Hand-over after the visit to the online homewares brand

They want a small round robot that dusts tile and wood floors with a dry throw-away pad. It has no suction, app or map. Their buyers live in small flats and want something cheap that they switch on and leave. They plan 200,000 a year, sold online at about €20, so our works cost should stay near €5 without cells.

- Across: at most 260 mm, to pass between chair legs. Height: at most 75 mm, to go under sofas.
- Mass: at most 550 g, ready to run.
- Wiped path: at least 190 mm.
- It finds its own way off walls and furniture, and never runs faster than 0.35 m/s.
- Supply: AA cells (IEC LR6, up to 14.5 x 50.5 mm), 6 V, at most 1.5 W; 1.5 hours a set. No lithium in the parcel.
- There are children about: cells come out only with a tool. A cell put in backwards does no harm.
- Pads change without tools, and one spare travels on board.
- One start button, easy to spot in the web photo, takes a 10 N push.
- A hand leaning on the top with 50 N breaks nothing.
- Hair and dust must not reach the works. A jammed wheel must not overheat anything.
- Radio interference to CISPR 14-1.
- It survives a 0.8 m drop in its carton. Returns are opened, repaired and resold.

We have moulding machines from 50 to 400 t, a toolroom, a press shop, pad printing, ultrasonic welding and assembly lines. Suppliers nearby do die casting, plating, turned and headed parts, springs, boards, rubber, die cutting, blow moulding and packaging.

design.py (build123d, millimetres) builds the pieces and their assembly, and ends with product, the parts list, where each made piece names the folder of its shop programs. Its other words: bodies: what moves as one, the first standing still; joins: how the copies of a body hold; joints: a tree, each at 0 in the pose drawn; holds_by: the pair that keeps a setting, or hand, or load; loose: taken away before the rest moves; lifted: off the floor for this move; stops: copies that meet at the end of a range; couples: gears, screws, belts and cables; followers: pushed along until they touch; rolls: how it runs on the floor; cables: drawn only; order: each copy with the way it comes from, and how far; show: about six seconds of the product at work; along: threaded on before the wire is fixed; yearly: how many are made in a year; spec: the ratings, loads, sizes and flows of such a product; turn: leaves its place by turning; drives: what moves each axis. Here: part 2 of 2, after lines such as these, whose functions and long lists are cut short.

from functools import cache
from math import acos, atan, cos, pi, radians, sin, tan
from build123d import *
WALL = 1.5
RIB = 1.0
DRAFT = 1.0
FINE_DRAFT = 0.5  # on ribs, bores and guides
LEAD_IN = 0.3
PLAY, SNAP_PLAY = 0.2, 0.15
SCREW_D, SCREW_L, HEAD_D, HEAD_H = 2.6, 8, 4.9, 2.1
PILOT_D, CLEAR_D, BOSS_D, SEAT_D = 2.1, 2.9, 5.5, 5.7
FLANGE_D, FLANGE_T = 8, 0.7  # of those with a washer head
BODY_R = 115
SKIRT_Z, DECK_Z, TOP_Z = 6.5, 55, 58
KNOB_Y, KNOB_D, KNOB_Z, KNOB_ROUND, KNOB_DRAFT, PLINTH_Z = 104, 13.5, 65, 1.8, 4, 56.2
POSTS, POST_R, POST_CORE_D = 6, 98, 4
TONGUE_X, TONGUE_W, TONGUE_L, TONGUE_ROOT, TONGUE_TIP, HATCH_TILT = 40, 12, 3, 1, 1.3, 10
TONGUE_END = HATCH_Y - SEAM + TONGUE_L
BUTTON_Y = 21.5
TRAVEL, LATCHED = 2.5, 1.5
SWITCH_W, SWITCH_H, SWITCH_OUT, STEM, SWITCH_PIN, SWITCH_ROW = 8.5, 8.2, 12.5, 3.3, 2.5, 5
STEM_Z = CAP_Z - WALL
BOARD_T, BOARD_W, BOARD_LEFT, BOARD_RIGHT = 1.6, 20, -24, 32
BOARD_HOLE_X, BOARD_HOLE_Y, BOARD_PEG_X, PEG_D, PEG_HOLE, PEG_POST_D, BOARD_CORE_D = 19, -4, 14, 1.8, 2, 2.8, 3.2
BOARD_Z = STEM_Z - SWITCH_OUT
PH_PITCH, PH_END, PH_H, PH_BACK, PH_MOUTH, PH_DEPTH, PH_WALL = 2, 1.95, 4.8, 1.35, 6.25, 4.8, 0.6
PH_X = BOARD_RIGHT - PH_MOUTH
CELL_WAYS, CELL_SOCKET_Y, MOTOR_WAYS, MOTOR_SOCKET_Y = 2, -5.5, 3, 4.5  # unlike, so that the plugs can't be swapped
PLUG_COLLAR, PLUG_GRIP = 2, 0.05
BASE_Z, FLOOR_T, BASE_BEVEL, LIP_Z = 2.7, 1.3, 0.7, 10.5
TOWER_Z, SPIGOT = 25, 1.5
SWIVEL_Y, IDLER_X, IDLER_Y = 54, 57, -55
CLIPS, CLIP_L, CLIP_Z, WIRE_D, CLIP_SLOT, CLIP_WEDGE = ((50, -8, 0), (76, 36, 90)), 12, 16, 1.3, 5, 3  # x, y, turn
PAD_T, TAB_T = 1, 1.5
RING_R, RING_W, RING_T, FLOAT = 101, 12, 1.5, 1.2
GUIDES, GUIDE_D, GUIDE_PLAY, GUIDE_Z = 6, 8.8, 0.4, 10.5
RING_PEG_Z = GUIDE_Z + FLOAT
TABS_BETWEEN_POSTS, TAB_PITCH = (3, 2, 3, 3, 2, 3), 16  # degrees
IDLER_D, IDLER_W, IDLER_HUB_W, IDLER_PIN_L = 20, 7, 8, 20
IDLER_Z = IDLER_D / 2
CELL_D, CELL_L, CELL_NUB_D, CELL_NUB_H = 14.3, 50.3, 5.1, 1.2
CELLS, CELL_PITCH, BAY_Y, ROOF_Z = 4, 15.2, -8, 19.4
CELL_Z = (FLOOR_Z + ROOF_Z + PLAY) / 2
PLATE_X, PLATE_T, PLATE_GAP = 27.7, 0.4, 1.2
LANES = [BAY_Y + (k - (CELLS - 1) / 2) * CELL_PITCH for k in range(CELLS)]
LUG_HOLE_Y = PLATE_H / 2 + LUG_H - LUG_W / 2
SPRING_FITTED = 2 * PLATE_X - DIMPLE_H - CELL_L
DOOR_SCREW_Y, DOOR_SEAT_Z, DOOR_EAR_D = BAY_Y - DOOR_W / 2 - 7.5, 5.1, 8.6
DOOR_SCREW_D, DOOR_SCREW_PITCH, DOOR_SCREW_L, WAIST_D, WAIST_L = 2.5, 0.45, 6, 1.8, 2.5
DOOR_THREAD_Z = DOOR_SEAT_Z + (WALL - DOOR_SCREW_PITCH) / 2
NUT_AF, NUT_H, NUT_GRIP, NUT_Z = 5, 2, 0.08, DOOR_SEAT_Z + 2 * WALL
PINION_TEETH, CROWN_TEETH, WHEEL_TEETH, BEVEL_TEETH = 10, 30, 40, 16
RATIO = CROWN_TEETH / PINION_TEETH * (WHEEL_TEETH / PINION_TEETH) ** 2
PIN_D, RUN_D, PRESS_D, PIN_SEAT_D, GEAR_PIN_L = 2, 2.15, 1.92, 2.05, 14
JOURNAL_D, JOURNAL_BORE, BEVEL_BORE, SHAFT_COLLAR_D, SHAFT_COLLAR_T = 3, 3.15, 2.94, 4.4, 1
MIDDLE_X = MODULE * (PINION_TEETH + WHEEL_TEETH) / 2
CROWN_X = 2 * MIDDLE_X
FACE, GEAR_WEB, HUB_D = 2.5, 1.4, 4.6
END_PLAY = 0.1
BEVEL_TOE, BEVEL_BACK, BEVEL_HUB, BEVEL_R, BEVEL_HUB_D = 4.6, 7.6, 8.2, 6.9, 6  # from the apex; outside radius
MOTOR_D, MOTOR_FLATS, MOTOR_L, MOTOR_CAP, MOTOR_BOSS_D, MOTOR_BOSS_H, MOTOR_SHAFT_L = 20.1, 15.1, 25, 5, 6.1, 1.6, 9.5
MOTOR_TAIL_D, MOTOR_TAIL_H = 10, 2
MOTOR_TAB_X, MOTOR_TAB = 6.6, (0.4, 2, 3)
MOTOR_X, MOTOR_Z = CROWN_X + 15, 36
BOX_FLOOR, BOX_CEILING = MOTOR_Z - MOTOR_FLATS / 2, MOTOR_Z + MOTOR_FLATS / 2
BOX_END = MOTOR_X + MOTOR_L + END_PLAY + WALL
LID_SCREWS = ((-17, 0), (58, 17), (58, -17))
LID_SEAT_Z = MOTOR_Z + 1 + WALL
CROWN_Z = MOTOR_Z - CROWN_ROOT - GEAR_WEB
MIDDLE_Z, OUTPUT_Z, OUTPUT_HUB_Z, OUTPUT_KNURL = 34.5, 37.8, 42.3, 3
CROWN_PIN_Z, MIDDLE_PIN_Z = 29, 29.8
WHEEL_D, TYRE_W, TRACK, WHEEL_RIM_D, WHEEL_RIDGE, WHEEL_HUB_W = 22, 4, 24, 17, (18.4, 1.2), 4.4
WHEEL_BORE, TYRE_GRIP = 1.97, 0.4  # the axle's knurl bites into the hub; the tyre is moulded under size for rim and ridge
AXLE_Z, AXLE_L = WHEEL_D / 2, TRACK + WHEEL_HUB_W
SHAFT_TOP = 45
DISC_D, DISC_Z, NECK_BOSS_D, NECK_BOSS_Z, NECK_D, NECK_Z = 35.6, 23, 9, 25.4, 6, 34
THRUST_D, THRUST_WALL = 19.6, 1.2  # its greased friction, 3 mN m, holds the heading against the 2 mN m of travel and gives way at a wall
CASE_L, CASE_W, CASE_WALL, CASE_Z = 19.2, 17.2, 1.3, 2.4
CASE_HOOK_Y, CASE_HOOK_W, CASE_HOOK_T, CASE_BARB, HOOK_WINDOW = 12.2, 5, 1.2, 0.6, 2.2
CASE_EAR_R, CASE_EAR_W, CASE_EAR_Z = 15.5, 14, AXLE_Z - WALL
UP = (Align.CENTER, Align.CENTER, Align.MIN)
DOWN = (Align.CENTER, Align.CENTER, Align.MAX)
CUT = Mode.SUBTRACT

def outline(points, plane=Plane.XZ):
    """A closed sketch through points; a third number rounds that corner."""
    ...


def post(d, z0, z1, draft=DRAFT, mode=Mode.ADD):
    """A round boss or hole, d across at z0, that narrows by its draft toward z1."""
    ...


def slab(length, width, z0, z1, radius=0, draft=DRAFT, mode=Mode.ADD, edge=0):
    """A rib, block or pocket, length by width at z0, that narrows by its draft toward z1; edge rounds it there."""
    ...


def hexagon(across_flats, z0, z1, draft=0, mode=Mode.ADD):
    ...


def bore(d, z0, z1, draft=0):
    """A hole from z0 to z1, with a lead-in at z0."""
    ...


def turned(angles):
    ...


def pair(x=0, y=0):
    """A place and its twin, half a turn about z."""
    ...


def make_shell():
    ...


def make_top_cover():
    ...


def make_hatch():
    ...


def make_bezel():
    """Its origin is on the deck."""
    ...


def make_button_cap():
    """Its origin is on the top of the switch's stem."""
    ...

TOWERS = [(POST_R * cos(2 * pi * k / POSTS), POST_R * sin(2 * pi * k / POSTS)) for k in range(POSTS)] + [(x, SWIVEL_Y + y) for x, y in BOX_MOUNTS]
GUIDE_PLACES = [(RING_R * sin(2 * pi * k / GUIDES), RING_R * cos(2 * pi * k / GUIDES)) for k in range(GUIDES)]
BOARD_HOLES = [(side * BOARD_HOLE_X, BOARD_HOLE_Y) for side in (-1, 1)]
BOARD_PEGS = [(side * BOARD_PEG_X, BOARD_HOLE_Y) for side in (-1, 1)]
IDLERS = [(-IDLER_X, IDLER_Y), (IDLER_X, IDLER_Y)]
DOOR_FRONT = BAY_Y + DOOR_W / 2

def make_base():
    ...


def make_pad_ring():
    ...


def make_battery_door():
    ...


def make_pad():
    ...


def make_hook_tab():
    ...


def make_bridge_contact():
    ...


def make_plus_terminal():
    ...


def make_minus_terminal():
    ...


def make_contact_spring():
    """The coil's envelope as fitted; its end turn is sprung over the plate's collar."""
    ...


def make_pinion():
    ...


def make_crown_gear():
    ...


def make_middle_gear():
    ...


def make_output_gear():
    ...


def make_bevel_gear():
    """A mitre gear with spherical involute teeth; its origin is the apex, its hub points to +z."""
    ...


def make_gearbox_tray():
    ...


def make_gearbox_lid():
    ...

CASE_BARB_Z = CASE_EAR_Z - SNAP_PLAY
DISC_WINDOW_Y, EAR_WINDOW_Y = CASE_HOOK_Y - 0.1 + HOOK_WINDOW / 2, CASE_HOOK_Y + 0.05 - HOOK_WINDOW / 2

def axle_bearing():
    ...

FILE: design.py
@cache
def make_cage():
    face = CASE_HOOK_Y
    with BuildPart() as cage:
        # Disc that closes the well, thrust ring that bears under the gearbox, and neck
        post(DISC_D, DISC_Z, DISC_Z + WALL)
        post(THRUST_D, DISC_Z + WALL, BOX_FLOOR - WALL)
        post(THRUST_D - 2 * THRUST_WALL, DISC_Z + WALL, BOX_FLOOR - WALL, -DRAFT, CUT)
        post(NECK_D, DISC_Z + WALL, NECK_Z - LEAD_IN, FINE_DRAFT)
        chamfer(cage.edges().group_by(Axis.Z)[-1], LEAD_IN)
        # Upper half of the bevel gears' case
        slab(CASE_L, CASE_W, AXLE_Z, DISC_Z, 2, -FINE_DRAFT)
        slab(CASE_L - 2 * CASE_WALL, CASE_W - 2 * CASE_WALL, AXLE_Z, DISC_Z, 0.7, FINE_DRAFT, CUT)
        axle_bearing()
        post(BEVEL_HUB_D, AXLE_Z + BEVEL_HUB + END_PLAY, DISC_Z, -DRAFT)
        bore(JOURNAL_BORE, AXLE_Z + BEVEL_HUB + END_PLAY, DISC_Z)
        post(JOURNAL_BORE, DISC_Z, NECK_Z, -FINE_DRAFT, CUT)
        # Hooks for the cover, each under a window in the disc
        with BuildPart(mode=Mode.PRIVATE) as hook:
            extrude(outline([(face - CASE_HOOK_T - 0.1, DISC_Z), (face - 0.1, DISC_Z), (face, CASE_BARB_Z), (face + CASE_BARB, CASE_BARB_Z), (face + CASE_BARB, CASE_BARB_Z - 0.5),
                             (face - 0.1, CASE_BARB_Z - 2.2), (face - CASE_HOOK_T + 0.2, CASE_BARB_Z - 2.2)], Plane.YZ), CASE_HOOK_W / 2, both=True)
            slab(CASE_HOOK_W, DISC_D, DISC_Z, CASE_Z, draft=FINE_DRAFT, mode=Mode.INTERSECT)
        with turned([0, 180]):
            add(hook.part)
        with pair(y=DISC_WINDOW_Y):
            slab(CASE_HOOK_W + 1, HOOK_WINDOW, DISC_Z, DISC_Z + WALL, draft=-DRAFT, mode=CUT)
    return cage.part


@cache
def make_cage_cover():
    with BuildPart() as cover:
        slab(CASE_L, CASE_W, AXLE_Z, CASE_Z, 2)
        fillet(cover.edges().group_by(Axis.Z)[0], 1.8)
        with BuildSketch(Plane.XY.offset(AXLE_Z)):
            Circle(CASE_EAR_R)
            Rectangle(CASE_EAR_W, DISC_D, mode=Mode.INTERSECT)
        extrude(amount=-WALL)
        slab(CASE_L - 2 * CASE_WALL, CASE_W - 2 * CASE_WALL, AXLE_Z, CASE_Z + CASE_WALL, 0.7, FINE_DRAFT, CUT)
        axle_bearing()
        # Lips that locate it on the cage, and windows for the hooks
        with pair(y=CASE_W / 2 + END_PLAY + RIB / 2):
            slab(CASE_EAR_W - 2, RIB, AXLE_Z, AXLE_Z + WALL, draft=2)
        with pair(y=EAR_WINDOW_Y):
            slab(CASE_HOOK_W, HOOK_WINDOW, CASE_EAR_Z, AXLE_Z, draft=-DRAFT, mode=CUT)
    return cover.part


@cache
def rod(length):
    with BuildPart(mode=Mode.PRIVATE) as pin:
        Cylinder(PIN_D / 2, length, align=UP)
        chamfer(pin.edges().filter_by(GeomType.CIRCLE), 0.2)
    return pin.part


# Diameter and upper end of each step, from the point where shaft and axle cross
SHAFT_START, SHAFT_STEPS = BEVEL_TOE - SHAFT_COLLAR_T, [(SHAFT_COLLAR_D, BEVEL_TOE), (JOURNAL_D, OUTPUT_Z - AXLE_Z), (PIN_D, SHAFT_TOP - AXLE_Z)]
AXLE_START, AXLE_STEPS = -AXLE_L / 2, [(PIN_D, WHEEL_HUB_W - AXLE_L / 2), (JOURNAL_D, SHAFT_START), (SHAFT_COLLAR_D, BEVEL_TOE),
                                       (JOURNAL_D, AXLE_L / 2 - WHEEL_HUB_W), (PIN_D, AXLE_L / 2)]


def stepped(start, steps):
    """The half section of a stepped shaft with chamfered ends."""
    starts = [start] + [end for _, end in steps]
    (r0, z0), *corners, (r1, z1) = [(d / 2, z) for (d, end), low in zip(steps, starts) for z in (low, end)]
    return [(0, z0), (r0 - LEAD_IN, z0), (r0, z0 + LEAD_IN), *corners, (r1, z1 - LEAD_IN), (r1 - LEAD_IN, z1), (0, z1)]


def make_upright_shaft():
    # Knurled under the bevel gear and the output gear; drawn plain
    with BuildPart() as shaft:
        revolve(outline(stepped(SHAFT_START, SHAFT_STEPS)), Axis.Z)
    return shaft.part


def make_drive_axle():
    # Knurled under the bevel gear and both wheels; drawn plain
    with BuildPart() as axle:
        revolve(outline(stepped(AXLE_START, AXLE_STEPS)), Axis.Z)
    return axle.part


@cache
def make_wheel_hub():
    rim, side, (ridge, ridge_w) = WHEEL_RIM_D / 2, TYRE_W / 2, WHEEL_RIDGE
    half = [(HUB_D / 2 + 0.2, WHEEL_HUB_W / 2), (HUB_D / 2 + 0.3, GEAR_WEB / 2), (rim - 1.3, GEAR_WEB / 2), (rim - 1.2, side), (rim - LEAD_IN, side),
            (rim, side - LEAD_IN), (rim, ridge_w / 2), (ridge / 2, ridge_w / 2)]
    with BuildPart() as hub:
        revolve(outline([(0, WHEEL_HUB_W / 2), *half, *[(r, -z) for r, z in half[::-1]], (0, -WHEEL_HUB_W / 2)]), Axis.Z)
        for way in (1, -1):
            bore(WHEEL_BORE, way * WHEEL_HUB_W / 2, 0)
    return hub.part


@cache
def make_tyre():
    seat, side, (ridge, ridge_w) = (WHEEL_RIM_D - TYRE_GRIP) / 2, TYRE_W / 2, WHEEL_RIDGE
    half = [(WHEEL_D / 2, side, 1.5), (seat, side), (seat, ridge_w / 2), ((ridge - TYRE_GRIP) / 2, ridge_w / 2)]
    with BuildPart() as tyre:
        revolve(outline(half + [(r, -z, *rest) for r, z, *rest in half[::-1]]), Axis.Z)
    return tyre.part


@cache
def make_idler():
    rim, side = IDLER_D / 2, IDLER_W / 2
    half = [(HUB_D / 2 + 0.2, IDLER_HUB_W / 2), (HUB_D / 2 + 0.3, WALL / 2), (rim - WALL - 0.3, WALL / 2), (rim - WALL - 0.2, side), (rim - 0.2, side, 0.8)]
    with BuildPart() as idler:
        revolve(outline([(0, IDLER_HUB_W / 2), *half, (rim, 0), *[(r, -z, *rest) for r, z, *rest in half[::-1]], (0, -IDLER_HUB_W / 2)]), Axis.Z)
        for way in (1, -1):
            bore(PIN_D + PLAY, way * IDLER_HUB_W / 2, 0)
    return idler.part


# ---------------------------------------------------------------- Switch board and bought parts

SWITCH_PINS = [(k * SWITCH_PIN, row * SWITCH_ROW / 2) for row in (-1, 1) for k in (-1, 0, 1)]
SWITCH_HOLE, PH_HOLE = 0.9, 0.75


def ph_pins(ways, middle=0):
    return [middle + (k - (ways - 1) / 2) * PH_PITCH for k in range(ways)]


def ph_width(ways):
    return (ways - 1) * PH_PITCH + 2 * PH_END


CELL_PINS, MOTOR_PINS = ph_pins(CELL_WAYS, CELL_SOCKET_Y), ph_pins(MOTOR_WAYS, MOTOR_SOCKET_Y)


@cache
def make_switch_board():
    with BuildPart() as board:
        with BuildSketch():
            with Locations((BOARD_LEFT, 0)):
                RectangleRounded(BOARD_RIGHT - BOARD_LEFT, BOARD_W, 1, align=(Align.MIN, Align.CENTER))
            with Locations(*BOARD_HOLES):
                Circle(CLEAR_D / 2, mode=CUT)
            with Locations(*BOARD_PEGS):
                Circle(PEG_HOLE / 2, mode=CUT)
            with Locations(*SWITCH_PINS):
                Circle(SWITCH_HOLE / 2, mode=CUT)
            with Locations(*[(PH_X, y) for y in CELL_PINS + MOTOR_PINS]):
                Circle(PH_HOLE / 2, mode=CUT)
        extrude(amount=BOARD_T)
    return board.part


def make_switch_body():
    with BuildPart() as body:
        Box(SWITCH_W, SWITCH_W, SWITCH_H, align=UP)
        chamfer(body.edges().group_by(Axis.Z)[-1], 0.3)
        with Locations((0, 0, SWITCH_H)):
            Box(STEM + 0.2, STEM + 0.2, 3, mode=CUT)
        with Locations((0, 0, SWITCH_H - 0.7)):
            Box(STEM + 1.2, STEM + 1.2, TRAVEL + 1.1, align=DOWN, mode=CUT)
        with Locations(*SWITCH_PINS):
            Box(0.6, 0.3, 3.5, align=DOWN)
    return body.part


def make_switch_stem():
    with BuildPart() as stem:
        with Locations((0, 0, SWITCH_H - 1.75)):
            Box(STEM + 1, STEM + 1, 1, align=UP)
            Box(STEM, STEM, SWITCH_OUT - SWITCH_H + 1.75, align=UP)
        chamfer(stem.edges().group_by(Axis.Z)[-1], 0.3)
    return stem.part


def plug_nose(ways, grip, mode):
    """The keyed section that plug and socket share, from the socket's mouth inward."""
    with Locations((PH_MOUTH - PH_DEPTH / 2, 0, PH_WALL - grip / 2)):
        Box(PH_DEPTH, ph_width(ways) - 2 * PH_WALL + grip, PH_H - 2 * PH_WALL + grip, align=UP, mode=mode)
        Box(PH_DEPTH, (ways - 1) * PH_PITCH, PH_H - PH_WALL, align=UP, mode=mode)


def ph_socket(ways):
    with BuildPart(mode=Mode.PRIVATE) as socket:
        with Locations(((PH_MOUTH - PH_BACK) / 2, 0)):
            Box(PH_MOUTH + PH_BACK, ph_width(ways), PH_H, align=UP)
        plug_nose(ways, 0, CUT)
        with Locations(*[(0, y) for y in ph_pins(ways)]):
            Box(0.5, 0.5, 3.4, align=DOWN)
    return socket.part


def ph_plug(ways):
    with BuildPart(mode=Mode.PRIVATE) as plug:
        plug_nose(ways, PLUG_GRIP, Mode.ADD)
        with Locations((PH_MOUTH + PLUG_COLLAR / 2, 0, PH_H / 2)):
            Box(PLUG_COLLAR, ph_width(ways), PH_H - 0.4)
    return plug.part


def make_socket():
    return ph_socket(CELL_WAYS)


def make_plug():
    return ph_plug(CELL_WAYS)


def make_motor_socket():
    return ph_socket(MOTOR_WAYS)


def make_motor_plug():
    return ph_plug(MOTOR_WAYS)


def make_motor():
    with BuildPart() as motor:
        for inset, top, length in ((0, 0, MOTOR_L - MOTOR_CAP), (1, MOTOR_CAP - MOTOR_L, MOTOR_CAP)):
            with BuildSketch(Plane.XY.offset(top)):
                Circle((MOTOR_D - inset) / 2)
                Rectangle(MOTOR_D, MOTOR_FLATS - inset, mode=Mode.INTERSECT)
            extrude(amount=-length)
        fillet(motor.edges().group_by(Axis.Z)[-1], 0.9)
        post(MOTOR_BOSS_D, 0, MOTOR_BOSS_H, 0)
        post(MOTOR_TAIL_D, -MOTOR_L - MOTOR_TAIL_H, -MOTOR_L, 0)
        post(PIN_D + 0.04, -2.6, MOTOR_BOSS_H, 0, CUT)
        with Locations((0, 0, -MOTOR_L)), pair(x=MOTOR_TAB_X):
            Box(*MOTOR_TAB, align=DOWN)
    return motor.part


def make_motor_shaft():
    # Knurled under the pinion; drawn plain, and without the rotor
    with BuildPart() as shaft:
        post(PIN_D, -2.5, MOTOR_SHAFT_L, 0)
        chamfer(shaft.edges().group_by(Axis.Z)[-1], 0.2)
    return shaft.part


def make_capacitor():
    """A ceramic disc, with its leads bent out to the motor's tabs."""
    with BuildPart() as capacitor:
        with Locations((4.5, 0)):
            Cylinder(2.5, 2.4)
        fillet(capacitor.edges().filter_by(GeomType.CIRCLE), 0.9)
        for side in (1, -1):
            with BuildLine(mode=Mode.PRIVATE) as lead:
                FilletPolyline((4, side * 1.25), (0, side * 1.25), (0, side * (MOTOR_TAB_X - MOTOR_TAB[0] / 2)), radius=1)
            with BuildSketch(Plane((4, side * 1.25, 0), z_dir=(1, 0, 0))):
                Circle(0.25)
            sweep(path=lead.line)
    return capacitor.part


def make_cell():
    with BuildPart() as cell:
        post(CELL_D, 0, CELL_L - CELL_NUB_H, 0)
        fillet(cell.edges().filter_by(GeomType.CIRCLE), 0.5)
        post(CELL_NUB_D, CELL_L - CELL_NUB_H, CELL_L, 0)
    return cell.part


def pan_screw(shank):
    """A cross-recessed pan head on the half section of a shank."""
    with BuildPart(mode=Mode.PRIVATE) as screw:
        revolve(outline([*shank, (HEAD_D / 2, HEAD_H, 1), (0, HEAD_H)]), Axis.Z)
        with turned([0, 90]):
            slab(2.6, 0.6, HEAD_H, HEAD_H - 1.2, draft=8, mode=CUT)
    return screw.part


TAPPING_SHANK = [(0, -SCREW_L), (0.25, -SCREW_L), (SCREW_D / 2, 2 - SCREW_L), (SCREW_D / 2, 0)]


def make_screw():
    return pan_screw([*TAPPING_SHANK, (HEAD_D / 2, 0)])


def make_ring_screw():
    return pan_screw([*TAPPING_SHANK, (FLANGE_D / 2, 0), (FLANGE_D / 2, FLANGE_T), (HEAD_D / 2, FLANGE_T)])


def make_door_screw():
    r, waist, tip = DOOR_SCREW_D / 2, WAIST_D / 2, -DOOR_SCREW_L
    return pan_screw([(0, tip), (r - LEAD_IN, tip), (r, tip + LEAD_IN), (r, -WAIST_L), (waist, LEAD_IN - WAIST_L), (waist, 0), (HEAD_D / 2, 0)])


def make_door_nut():
    with BuildPart() as nut:
        hexagon(NUT_AF, 0, NUT_H)
        revolve(outline([(DOOR_SCREW_D / 2, 0), (NUT_AF / 2, 0), (NUT_AF / 2 + 0.5, LEAD_IN), (NUT_AF / 2 + 0.5, NUT_H - LEAD_IN), (NUT_AF / 2, NUT_H),
                         (DOOR_SCREW_D / 2, NUT_H)]), Axis.Z, mode=Mode.INTERSECT)
    return nut.part


# ---------------------------------------------------------------- Assembly

DRIVE = Pos(0, SWIVEL_Y)
FLIP = Rot(180, 0, 0)
ALONG_X = Rot(0, 90, 0)
AXLE = DRIVE * Pos(0, 0, AXLE_Z) * ALONG_X
MOTOR = DRIVE * Location(Plane((MOTOR_X, 0, MOTOR_Z), x_dir=(0, 1, 0), z_dir=(-1, 0, 0)))
BOARD = Pos(0, BUTTON_Y, BOARD_Z)
TAB_PLACES = [Rot(0, 0, (gap + 0.5) * 360 / POSTS + (k - (count - 1) / 2) * TAB_PITCH) * Pos(RING_R, 0, PAD_T)
              for gap, count in enumerate(TABS_BETWEEN_POSTS) for k in range(count)]
PLUS_ENDS = [1, -1, 1, -1]  # the end of the bay at which each cell has its plus


def contact(end, y, across=1):
    """A plate's place at that end of the bay."""
    return Location(Plane((end * PLATE_X, y, CELL_Z), x_dir=(0, across, 0), z_dir=(-end, 0, 0)))


if __name__ == "__main__":
    screw, cell = make_screw(), make_cell()
    assembly = Compound(children=[
        Pos() * make_base(),  # Base-1
        Pos() * make_shell(),  # Shell-1
        Pos() * make_top_cover(),  # Top cover-1
        Pos() * make_hatch(),  # Hatch-1
        Pos(0, BUTTON_Y, DECK_Z) * make_bezel(),  # Bezel-1
        Pos(0, BUTTON_Y, STEM_Z) * make_button_cap(),  # Button cap-1
        BOARD * Pos(0, 0, -BOARD_T) * make_switch_board(),  # Switch board-1
        BOARD * make_switch_body(),  # Switch body-1
        BOARD * make_switch_stem(),  # Switch stem-1
        BOARD * Pos(PH_X, CELL_SOCKET_Y) * make_socket(),  # Socket-1
        BOARD * Pos(PH_X, CELL_SOCKET_Y) * make_plug(),  # Plug-1
        BOARD * Pos(PH_X, MOTOR_SOCKET_Y) * make_motor_socket(),  # Motor socket-1
        BOARD * Pos(PH_X, MOTOR_SOCKET_Y) * make_motor_plug(),  # Motor plug-1
        DRIVE * make_gearbox_tray(),  # Gearbox tray-1
        DRIVE * make_gearbox_lid(),  # Gearbox lid-1
        MOTOR * make_motor(),  # Motor-1
        MOTOR * make_motor_shaft(),  # Motor shaft-1
        DRIVE * Pos(BOX_END + 0.9, 0, MOTOR_Z) * make_capacitor(),  # Capacitor-1
        DRIVE * Pos(MOTOR_X - MOTOR_SHAFT_L, 0, MOTOR_Z) * ALONG_X * make_pinion(),  # Pinion-1
        DRIVE * Pos(CROWN_X, 0, CROWN_Z) * make_crown_gear(),  # Crown gear-1
        DRIVE * Pos(MIDDLE_X, 0, MIDDLE_Z) * make_middle_gear(),  # Middle gear-1
        DRIVE * Pos(0, 0, OUTPUT_Z) * make_output_gear(),  # Output gear-1
        *[DRIVE * Pos(x, 0, z) * rod(GEAR_PIN_L) for x, z in ((CROWN_X, CROWN_PIN_Z), (MIDDLE_X, MIDDLE_PIN_Z))],  # Gear pin
        DRIVE * Pos(0, 0, AXLE_Z) * make_upright_shaft(),  # Upright shaft-1
        DRIVE * Pos(0, 0, AXLE_Z) * make_bevel_gear(),  # Bevel gear-1
        AXLE * Rot(0, 0, 180 / BEVEL_TEETH) * make_bevel_gear(),  # Bevel gear-2
        DRIVE * make_cage(),  # Cage-1
        DRIVE * make_cage_cover(),  # Cage cover-1
        AXLE * make_drive_axle(),  # Drive axle-1
        *[AXLE * Pos(0, 0, side * TRACK / 2) * make_wheel_hub() for side in (-1, 1)],  # Wheel hub
        *[AXLE * Pos(0, 0, side * TRACK / 2) * make_tyre() for side in (-1, 1)],  # Tyre
        *[Pos(x, y, IDLER_Z) * ALONG_X * make_idler() for x, y in IDLERS],  # Idler
        *[Pos(x - IDLER_PIN_L / 2, y, IDLER_Z) * ALONG_X * rod(IDLER_PIN_L) for x, y in IDLERS],  # Idler pin
        contact(1, LANES[0], -1) * make_plus_terminal(),  # Plus terminal-1
        *[contact(-PLUS_ENDS[k], LANES[k] + CELL_PITCH / 2) * make_bridge_contact() for k in range(CELLS - 1)],  # Bridge contact
        contact(1, LANES[-1], -1) * make_minus_terminal(),  # Minus terminal-1
        *[contact(-end, y) * make_contact_spring() for end, y in zip(PLUS_ENDS, LANES)],  # Contact spring
        *[contact(-end, y) * Pos(0, 0, SPRING_FITTED) * cell for end, y in zip(PLUS_ENDS, LANES)],  # Cell
        Pos() * make_battery_door(),  # Battery door-1
        *[Pos(x, y, TOWER_Z - WALL) * FLIP * screw for x, y in TOWERS[:POSTS]],  # Shell screw
        *[Pos(x, y, TOWER_Z - WALL) * FLIP * screw for x, y in TOWERS[POSTS:]],  # Drive screw
        *[DRIVE * Pos(x, y, LID_SEAT_Z) * screw for x, y in LID_SCREWS],  # Lid screw
        *[BOARD * Pos(x, y) * screw for x, y in BOARD_HOLES],  # Board screw
        Pos(0, DOOR_SCREW_Y, DOOR_SEAT_Z) * FLIP * make_door_screw(),  # Door screw-1
        Pos(0, DOOR_SCREW_Y, NUT_Z) * make_door_nut(),  # Door nut-1
        Pos() * make_pad_ring(),  # Pad ring-1
        *[Pos(x, y, RING_PEG_Z) * make_ring_screw() for x, y in GUIDE_PLACES],  # Ring screw
        *[place * make_hook_tab() for place in TAB_PLACES],  # Hook tab
        Pos() * make_pad(),  # Pad-1
    ])


def copies(name, count):
    return [f"{name}-{k + 1}" for k in range(count)]


def made(name, material, finish, **more):
    return {name: {"folder": name.lower().replace(" ", "_"), "material": material, "finish": finish, **more}}


def put(names, way, travel, **more):
    return {"put": [names] if isinstance(names, str) else names, "from": way, "travel": travel, **more}


def group(name, first, *steps):
    return {"group": name, "steps": [{"put": [first] if isinstance(first, str) else first}, *steps]}


def hinge(name, on, moves, at, axis):
    return {"name": name, "type": "hinge", "on": on, "moves": moves, "at": at, "axis": axis}


def wire(colour, *points):
    """A 26 AWG lead through (place, direction) pairs."""
    return {"d": WIRE_D, "finish": f"{colour} plastic", "through": [["chassis", list(at), list(way)] for at, way in points]}


ABOVE, BELOW, RIGHT, LEFT, AHEAD, BACK = [0, 0, 1], [0, 0, -1], [1, 0, 0], [-1, 0, 0], [0, 1, 0], [0, -1, 0]
SCREW = {"bought": "TAPPING 2.6x8"}
MOTOR_NAME, SWITCH_NAME = "small brushed DC motor 130, 6 V, 12500 rpm, knurled shaft", "PCB latching push switch 8.5 x 8.5, two poles of 0.3 A"
MOTOR_RATED, MOTOR_STALL, MOTOR_RPM, EFFICIENCY = 0.0007, 0.0036, 9000, 0.7
RATING = {"by": ["Motor-1", "Motor shaft-1"], "rated": round(MOTOR_RATED * RATIO * EFFICIENCY, 3), "peak": round(MOTOR_STALL * RATIO * EFFICIENCY, 3),
          "speed": round(6 * MOTOR_RPM / RATIO)}
CARRIERS = ["Bridge contact-1", "Bridge contact-2", "Bridge contact-3", "Minus terminal-1"]  # the plate under each spring
PLUG_X, PLUG_Z = BOARD_RIGHT + PLUG_COLLAR, BOARD_Z + PH_H / 2
LUG_Z, TAB_END = CELL_Z + LUG_HOLE_Y, MOTOR_X + MOTOR_L + MOTOR_TAB[2]
WIRE_Z = CLIP_Z - CLIP_SLOT + WIRE_D


def to_plug(pin):
    """The end of a lead, with a bow that lets the plug be drawn."""
    y = BUTTON_Y + pin
    return ((PLUG_X + 20, y, PLUG_Z - 2), (-1, 0, 0.3)), ((PLUG_X, y, PLUG_Z), LEFT)


def cell_lead(colour, pin, side):
    (x, y, _), lane, slot = CLIPS[0], LANES[0 if side < 0 else -1], side * CLIP_L / 6
    return wire(colour, ((PLATE_X + PLATE_T, lane, LUG_Z), RIGHT), ((x - 12, (lane + y) / 2, LUG_Z - 5), (0, -side, -0.4)), ((x, y + slot, WIRE_Z), RIGHT),
                ((x + 18, y + 10 + slot, 28), (0, 0.6, 1)), *to_plug(pin))


def motor_lead(colour, pin, side):
    (x, y, _), slot = CLIPS[1], side * CLIP_L / 6
    return wire(colour, ((TAB_END, SWIVEL_Y + side * MOTOR_TAB_X, MOTOR_Z), RIGHT), ((x + 2 + slot, SWIVEL_Y + side * MOTOR_TAB_X - 2, 24), (0, -0.4, -1)),
                ((x + slot, y, WIRE_Z), BACK), ((x - 2 + slot, BUTTON_Y + pin - 2, 28), (-0.3, 0, 1)), *to_plug(pin))


product = {
    "name": "Round floor-dusting robot",
    "yearly": 200000,
    "pieces": {
        **made("Base", "ABS", "white plastic"),
        **made("Shell", "ABS", "white plastic"),
        **made("Top cover", "ABS", "white plastic"),
        **made("Hatch", "ABS", "white plastic"),
        **made("Bezel", "ABS", "chrome"),
        **made("Button cap", "ABS", "black plastic"),
        **made("Battery door", "ABS", "white plastic", threads=[{"male": False, "d": DOOR_SCREW_D, "pitch": DOOR_SCREW_PITCH, "from": [0, DOOR_SCREW_Y, DOOR_THREAD_Z],
                                                                 "to": [0, DOOR_SCREW_Y, DOOR_THREAD_Z + DOOR_SCREW_PITCH]}]),
        **made("Pad ring", "ABS", "white plastic"),
        **made("Gearbox tray", "PA6", "yellow plastic"),
        **made("Gearbox lid", "PA6", "yellow plastic"),
        **made("Pinion", "acetal (POM)", "white plastic"),
        **made("Crown gear", "PA6", "white plastic"),
        **made("Middle gear", "acetal (POM)", "white plastic"),
        **made("Output gear", "PA6", "white plastic"),
        **made("Bevel gear", "acetal (POM)", "white plastic"),
        **made("Cage", "acetal (POM)", "black plastic"),
        **made("Cage cover", "acetal (POM)", "black plastic"),
        **made("Upright shaft", "cold-heading steel C10C", "nickel"),
        **made("Drive axle", "cold-heading steel C10C", "nickel"),
        **made("Wheel hub", "ABS", "black plastic"),
        **made("Tyre", "TPE", "black rubber"),
        **made("Idler", "ABS", "black plastic"),
        **made("Bridge contact", "steel DC01", "nickel"),
        **made("Plus terminal", "steel DC01", "nickel"),
        **made("Minus terminal", "steel DC01", "nickel"),
        **made("Contact spring", "spring steel", "nickel"),
        **made("Switch board", "FR4", "green"),
        **made("Pad", "felt", "white felt"),
        **made("Hook tab", "fabric", "white fabric"),  # self-adhesive nylon hook tape
        "Motor": {"bought": MOTOR_NAME, "material": "steel", "finish": "zinc steel", "grams": 16.6},
        "Motor shaft": {"bought": MOTOR_NAME, "material": "steel", "finish": "steel", "grams": 0.27},
        "Switch body": {"bought": SWITCH_NAME, "material": "pa66", "finish": "black plastic", "grams": 0.97},
        "Switch stem": {"bought": SWITCH_NAME, "material": "pom", "finish": "white plastic", "grams": 0.13},
        "Socket": {"bought": "JST PH header S2B-PH-K, 2 ways, 2 A", "material": "pa66", "finish": "white plastic", "grams": 0.15},
        "Plug": {"bought": "JST PH plug PHR-2 with crimped contacts, 2 A", "material": "pa66", "finish": "white plastic", "grams": 0.15},
        "Motor socket": {"bought": "JST PH header S3B-PH-K, 3 ways, 2 A", "material": "pa66", "finish": "white plastic", "grams": 0.22},
        "Motor plug": {"bought": "JST PH plug PHR-3 with crimped contacts, 2 A", "material": "pa66", "finish": "white plastic", "grams": 0.2},
        "Capacitor": {"bought": "ceramic disc capacitor 100 nF 50 V", "material": "ceramic", "finish": "orange paint", "grams": 0.15},
        "Cell": {"bought": "CELL AA", "grams": 23},
        "Gear pin": {"bought": "ISO2338 2x14"},
        "Idler pin": {"bought": "ISO2338 2x20"},
        "Shell screw": SCREW, "Drive screw": SCREW, "Lid screw": SCREW, "Board screw": SCREW,
        "Ring screw": {"bought": "washer-head tapping screw 2.6 x 8, flange 8", "material": "steel", "finish": "zinc steel",
                       "threads": [{"male": True, "d": SCREW_D, "pitch": -1.17, "from": [0, 0, 0], "to": [0, 0, -SCREW_L]}]},
        "Door screw": {"bought": "captive pan-head screw M2.5 x 6 with waisted shank", "material": "steel", "finish": "zinc steel",
                       "threads": [{"male": True, "d": DOOR_SCREW_D, "pitch": DOOR_SCREW_PITCH, "from": [0, 0, -WAIST_L], "to": [0, 0, -DOOR_SCREW_L]}]},
        "Door nut": {"bought": "ISO4032 M2.5"},
    },
    "bodies": {
        "chassis": ["Base-1"],
        "cage": ["Cage-1", "Cage cover-1"],
        "wheels": ["Drive axle-1", "Bevel gear-2", *copies("Wheel hub", 2), *copies("Tyre", 2)],
        "upright shaft": ["Upright shaft-1", "Bevel gear-1", "Output gear-1"],
        "middle gear": ["Middle gear-1"],
        "crown gear": ["Crown gear-1"],
        "rotor": ["Motor shaft-1", "Pinion-1"],
        "left idler": ["Idler-1"],
        "right idler": ["Idler-2"],
        "button": ["Switch stem-1"],
        "cap": ["Button cap-1"],
        "pad ring": ["Pad ring-1", *copies("Ring screw", GUIDES), *copies("Hook tab", len(TAB_PLACES))],
        "pad": ["Pad-1"],
    },
    "joins": [
        ["Top cover-1", "Shell-1", "snap"], ["Hatch-1", "Shell-1", "snap"],
        ["Door nut-1", "Base-1", "press"],
        *[[part, "Switch board-1", "solder"] for part in ("Switch body-1", "Socket-1", "Motor socket-1")],
        ["Plug-1", "Socket-1", "press"], ["Motor plug-1", "Motor socket-1", "press"],  # held by the connectors' friction locks
        ["Capacitor-1", "Motor-1", "solder"], ["Pinion-1", "Motor shaft-1", "press"],
        ["Output gear-1", "Upright shaft-1", "press"], ["Bevel gear-1", "Upright shaft-1", "press"], ["Bevel gear-2", "Drive axle-1", "press"],
        ["Cage cover-1", "Cage-1", "snap"],
        *[[f"Wheel hub-{k}", "Drive axle-1", "press"] for k in (1, 2)],
        *[[f"Tyre-{k}", f"Wheel hub-{k}", "press"] for k in (1, 2)],  # stretched over the ridge
        *[[pin, "Base-1", "snap"] for pin in copies("Idler pin", 2)],
        *[[spring, plate, "press"] for spring, plate in zip(copies("Contact spring", CELLS), CARRIERS)],
        *[[plate, "Base-1", "press"] for plate in CARRIERS + ["Plus terminal-1"]],
        *[[tab, "Pad ring-1", "glue"] for tab in copies("Hook tab", len(TAB_PLACES))],
    ],
    "joints": [
        hinge("upright shaft", "chassis", "upright shaft", [0, SWIVEL_Y, OUTPUT_Z], ABOVE),
        hinge("swivel", "upright shaft", "cage", [0, SWIVEL_Y, NECK_BOSS_Z], ABOVE),  # its neck bears in the gearbox tray, on the same axis
        hinge("axle", "cage", "wheels", [0, SWIVEL_Y, AXLE_Z], LEFT),
        hinge("middle gear", "chassis", "middle gear", [MIDDLE_X, SWIVEL_Y, MIDDLE_Z], ABOVE),
        hinge("crown gear", "chassis", "crown gear", [CROWN_X, SWIVEL_Y, CROWN_Z], ABOVE),
        hinge("motor", "chassis", "rotor", [MOTOR_X, SWIVEL_Y, MOTOR_Z], RIGHT),
        hinge("left idler", "chassis", "left idler", [-IDLER_X, IDLER_Y, IDLER_Z], LEFT),
        hinge("right idler", "chassis", "right idler", [IDLER_X, IDLER_Y, IDLER_Z], LEFT),
        {"name": "button", "type": "slide", "on": "chassis", "moves": "button", "at": [0, BUTTON_Y, STEM_Z], "axis": BELOW, "range": [0, TRAVEL],
         "holds_by": ["Switch body-1", "Switch stem-1"]},
        {"name": "cap", "type": "slide", "on": "chassis", "moves": "cap", "at": [0, BUTTON_Y, DECK_Z], "axis": BELOW, "range": [0, TRAVEL]},
        # The floor sets the ring's height; it drops to its screws' heads when the robot is lifted
        {"name": "pad ring", "type": "slide", "on": "chassis", "moves": "pad ring", "at": [0, 0, GUIDE_Z], "axis": ABOVE, "range": [-FLOAT, FLOAT],
         "holds_by": "load", "lifted": True},
        {"name": "pad", "type": "slide", "on": "pad ring", "moves": "pad", "at": [0, 0, PAD_T], "axis": BELOW, "range": [0, 20], "loose": True},
    ],
    "stops": [{"joint": "pad ring", "at": FLOAT, "between": ["Pad ring-1", "Base-1"]}, {"joint": "pad ring", "at": -FLOAT, "between": ["Ring screw-1", "Base-1"]}],

    "followers": [{"joint": "cap", "between": ["Button cap-1", "Switch stem-1"], "toward": 1}],
    # The bevel pair is a differential. The cage turns about the upright shaft: while the floor holds it straight, the shaft
    # turns in it and drives the axle; when a wall stops the wheels, it goes round with the shaft until they can roll again.
    "couples": [
        {"follows": "swivel", "drive": "axle", "ratio": -1, "between": ["Bevel gear-1", "Bevel gear-2"]},
        {"follows": "middle gear", "drive": "upright shaft", "ratio": -WHEEL_TEETH / PINION_TEETH, "between": ["Middle gear-1", "Output gear-1"]},
        {"follows": "crown gear", "drive": "middle gear", "ratio": -WHEEL_TEETH / PINION_TEETH, "between": ["Crown gear-1", "Middle gear-1"]},
        {"follows": "motor", "drive": "crown gear", "ratio": CROWN_TEETH / PINION_TEETH, "between": ["Pinion-1", "Crown gear-1"]},
    ],
    "drives": [{"joint": "upright shaft", **RATING}],
    "rolls": {"along": AHEAD, "wheels": [["axle", "Tyre-1", "Tyre-2"], ["left idler", "Idler-1"], ["right idler", "Idler-2"]], "driven_by": "axle"},
    # One rail: four AA cells, 6 V. Its only load is the motor: 0.12 A in travel, 0.19 A against a wall, where the cage gives way, 1 A stalled.
    # There is no brake, encoder or sensor. Plus terminal, red lead, two-way plug, resettable fuse, MOSFET (AO3401A, 4 A), three-way plug,
    # yellow lead, motor, blue lead, black lead, minus terminal. The START switch, which is also the stop, carries only the gate's 0.6 mA.
    # The fuse holds 0.25 A and trips at 0.5 A; a jam draws 0.7 A from fresh cells and 0.55 A from half-used ones.
    # The motor gets its leads and capacitor on the bench, the terminals theirs in the open base; both plugs go in before the shell goes on.
    "cables": [cell_lead("red", CELL_PINS[0], -1), cell_lead("black", CELL_PINS[1], 1), motor_lead("yellow", MOTOR_PINS[2], 1), motor_lead("blue", MOTOR_PINS[0], -1)],
    "order": [
        *[group(f"wheel {k}", f"Wheel hub-{k}", put(f"Tyre-{k}", RIGHT, 10)) for k in (1, 2)],
        group("axle", "Drive axle-1", put("Bevel gear-2", RIGHT, 15), put("@wheel 1", LEFT, 10), put("@wheel 2", RIGHT, 10)),
        group("shaft", "Upright shaft-1", put("Bevel gear-1", ABOVE, 32)),
        group("cage", "Cage-1", put("@shaft", BELOW, 45)),
        group("motor", ["Motor-1", "Motor shaft-1"], put("Pinion-1", LEFT, 10), put("Capacitor-1", ABOVE, 12)),
        # The output gear is pressed down to its shoulder while the cage is still open, against an anvil under the shaft's collar
        group("drive", "Gearbox tray-1", put("@cage", BELOW, 25), put(copies("Gear pin", 2), ABOVE, 20), put("Crown gear-1", ABOVE, 20),
              put("Middle gear-1", ABOVE, 15), put("Output gear-1", ABOVE, 12), put("@motor", ABOVE, 20), put("Gearbox lid-1", ABOVE, 15),
              put(copies("Lid screw", 3), ABOVE, 15), put("@axle", BELOW, 25), put("Cage cover-1", BELOW, 15)),
        *[group(f"contact {k + 1}", plate, put(f"Contact spring-{k + 1}", [PLUS_ENDS[k], 0, 0], 6)) for k, plate in enumerate(CARRIERS)],
        *[group(f"idler {k}", f"Idler-{k}", put(f"Idler pin-{k}", RIGHT, 22)) for k in (1, 2)],
        group("board", "Switch board-1", put(["Switch body-1", "Switch stem-1"], ABOVE, 10), put(["Socket-1", "Motor socket-1"], ABOVE, 10)),
        {"put": ["Base-1"]},
        put("Pad ring-1", BELOW, 15),
        put(copies("Ring screw", GUIDES), ABOVE, 15),
        put("Plus terminal-1", BELOW, 28),
        *[put(f"@contact {k + 1}", BELOW, 28) for k in range(CELLS)],
        *[put(f"@idler {k}", BELOW, 22) for k in (1, 2)],
        put("@drive", ABOVE, 30),
        put(copies("Drive screw", 3), BELOW, 35),
        put("@board", ABOVE, 10),
        put(copies("Board screw", 2), ABOVE, 15),
        put(["Plug-1", "Motor plug-1"], RIGHT, 10),
        put("Door nut-1", ABOVE, 10),
        put("Shell-1", ABOVE, 55),
        put(copies("Shell screw", POSTS), BELOW, 35),
        put("Button cap-1", ABOVE, 15),
        put("Bezel-1", ABOVE, 15),
        put("Top cover-1", ABOVE, 25),
        # The hatch goes on as a user puts it back: tongues first, then swung down
        {"put": ["Hatch-1"], "turn": {"at": [0, TONGUE_END, DECK_Z], "axis": LEFT, "angle": HATCH_TILT}, "path": [[0, -TONGUE_L, 0.1], [0, 0, 25]]},
        put(copies("Cell", CELLS), BELOW, 22),
        {"put": ["Battery door-1"], "turn": {"at": [0, DOOR_FRONT, BASE_Z], "axis": RIGHT, "angle": 12}, "path": [[0, -3, -0.6], [0, 0, -15]]},
        put("Door screw-1", BELOW, 15),
        put(copies("Hook tab", len(TAB_PLACES)), BELOW, 5),
        put("Pad-1", BELOW, 8),
    ],
    "show": [
        {"move": {"button": TRAVEL}, "seconds": 0.4},
        {"move": {"button": LATCHED}, "seconds": 0.2},
        {"move": {"upright shaft": 1800, "axle": 1800}, "seconds": 1.8, "steady": True},
        {"move": {"upright shaft": 2160}, "seconds": 1.5, "steady": True},
        {"move": {"upright shaft": 3600, "axle": 3240}, "seconds": 1.5, "steady": True},
        {"move": {"button": TRAVEL}, "seconds": 0.3},
        {"move": {"button": 0}, "seconds": 0.3},
    ],
    "spec": {"size": [2 * BODY_R, 2 * BODY_R, KNOB_Z], "grams": 400, "volts": 6, "watts": 1.5, "run_hours": 1.5,
             "loads": [{"joint": "button", "newtons": 10}, {"joint": "upright shaft", "newton_metres": RATING["rated"]}]},
}
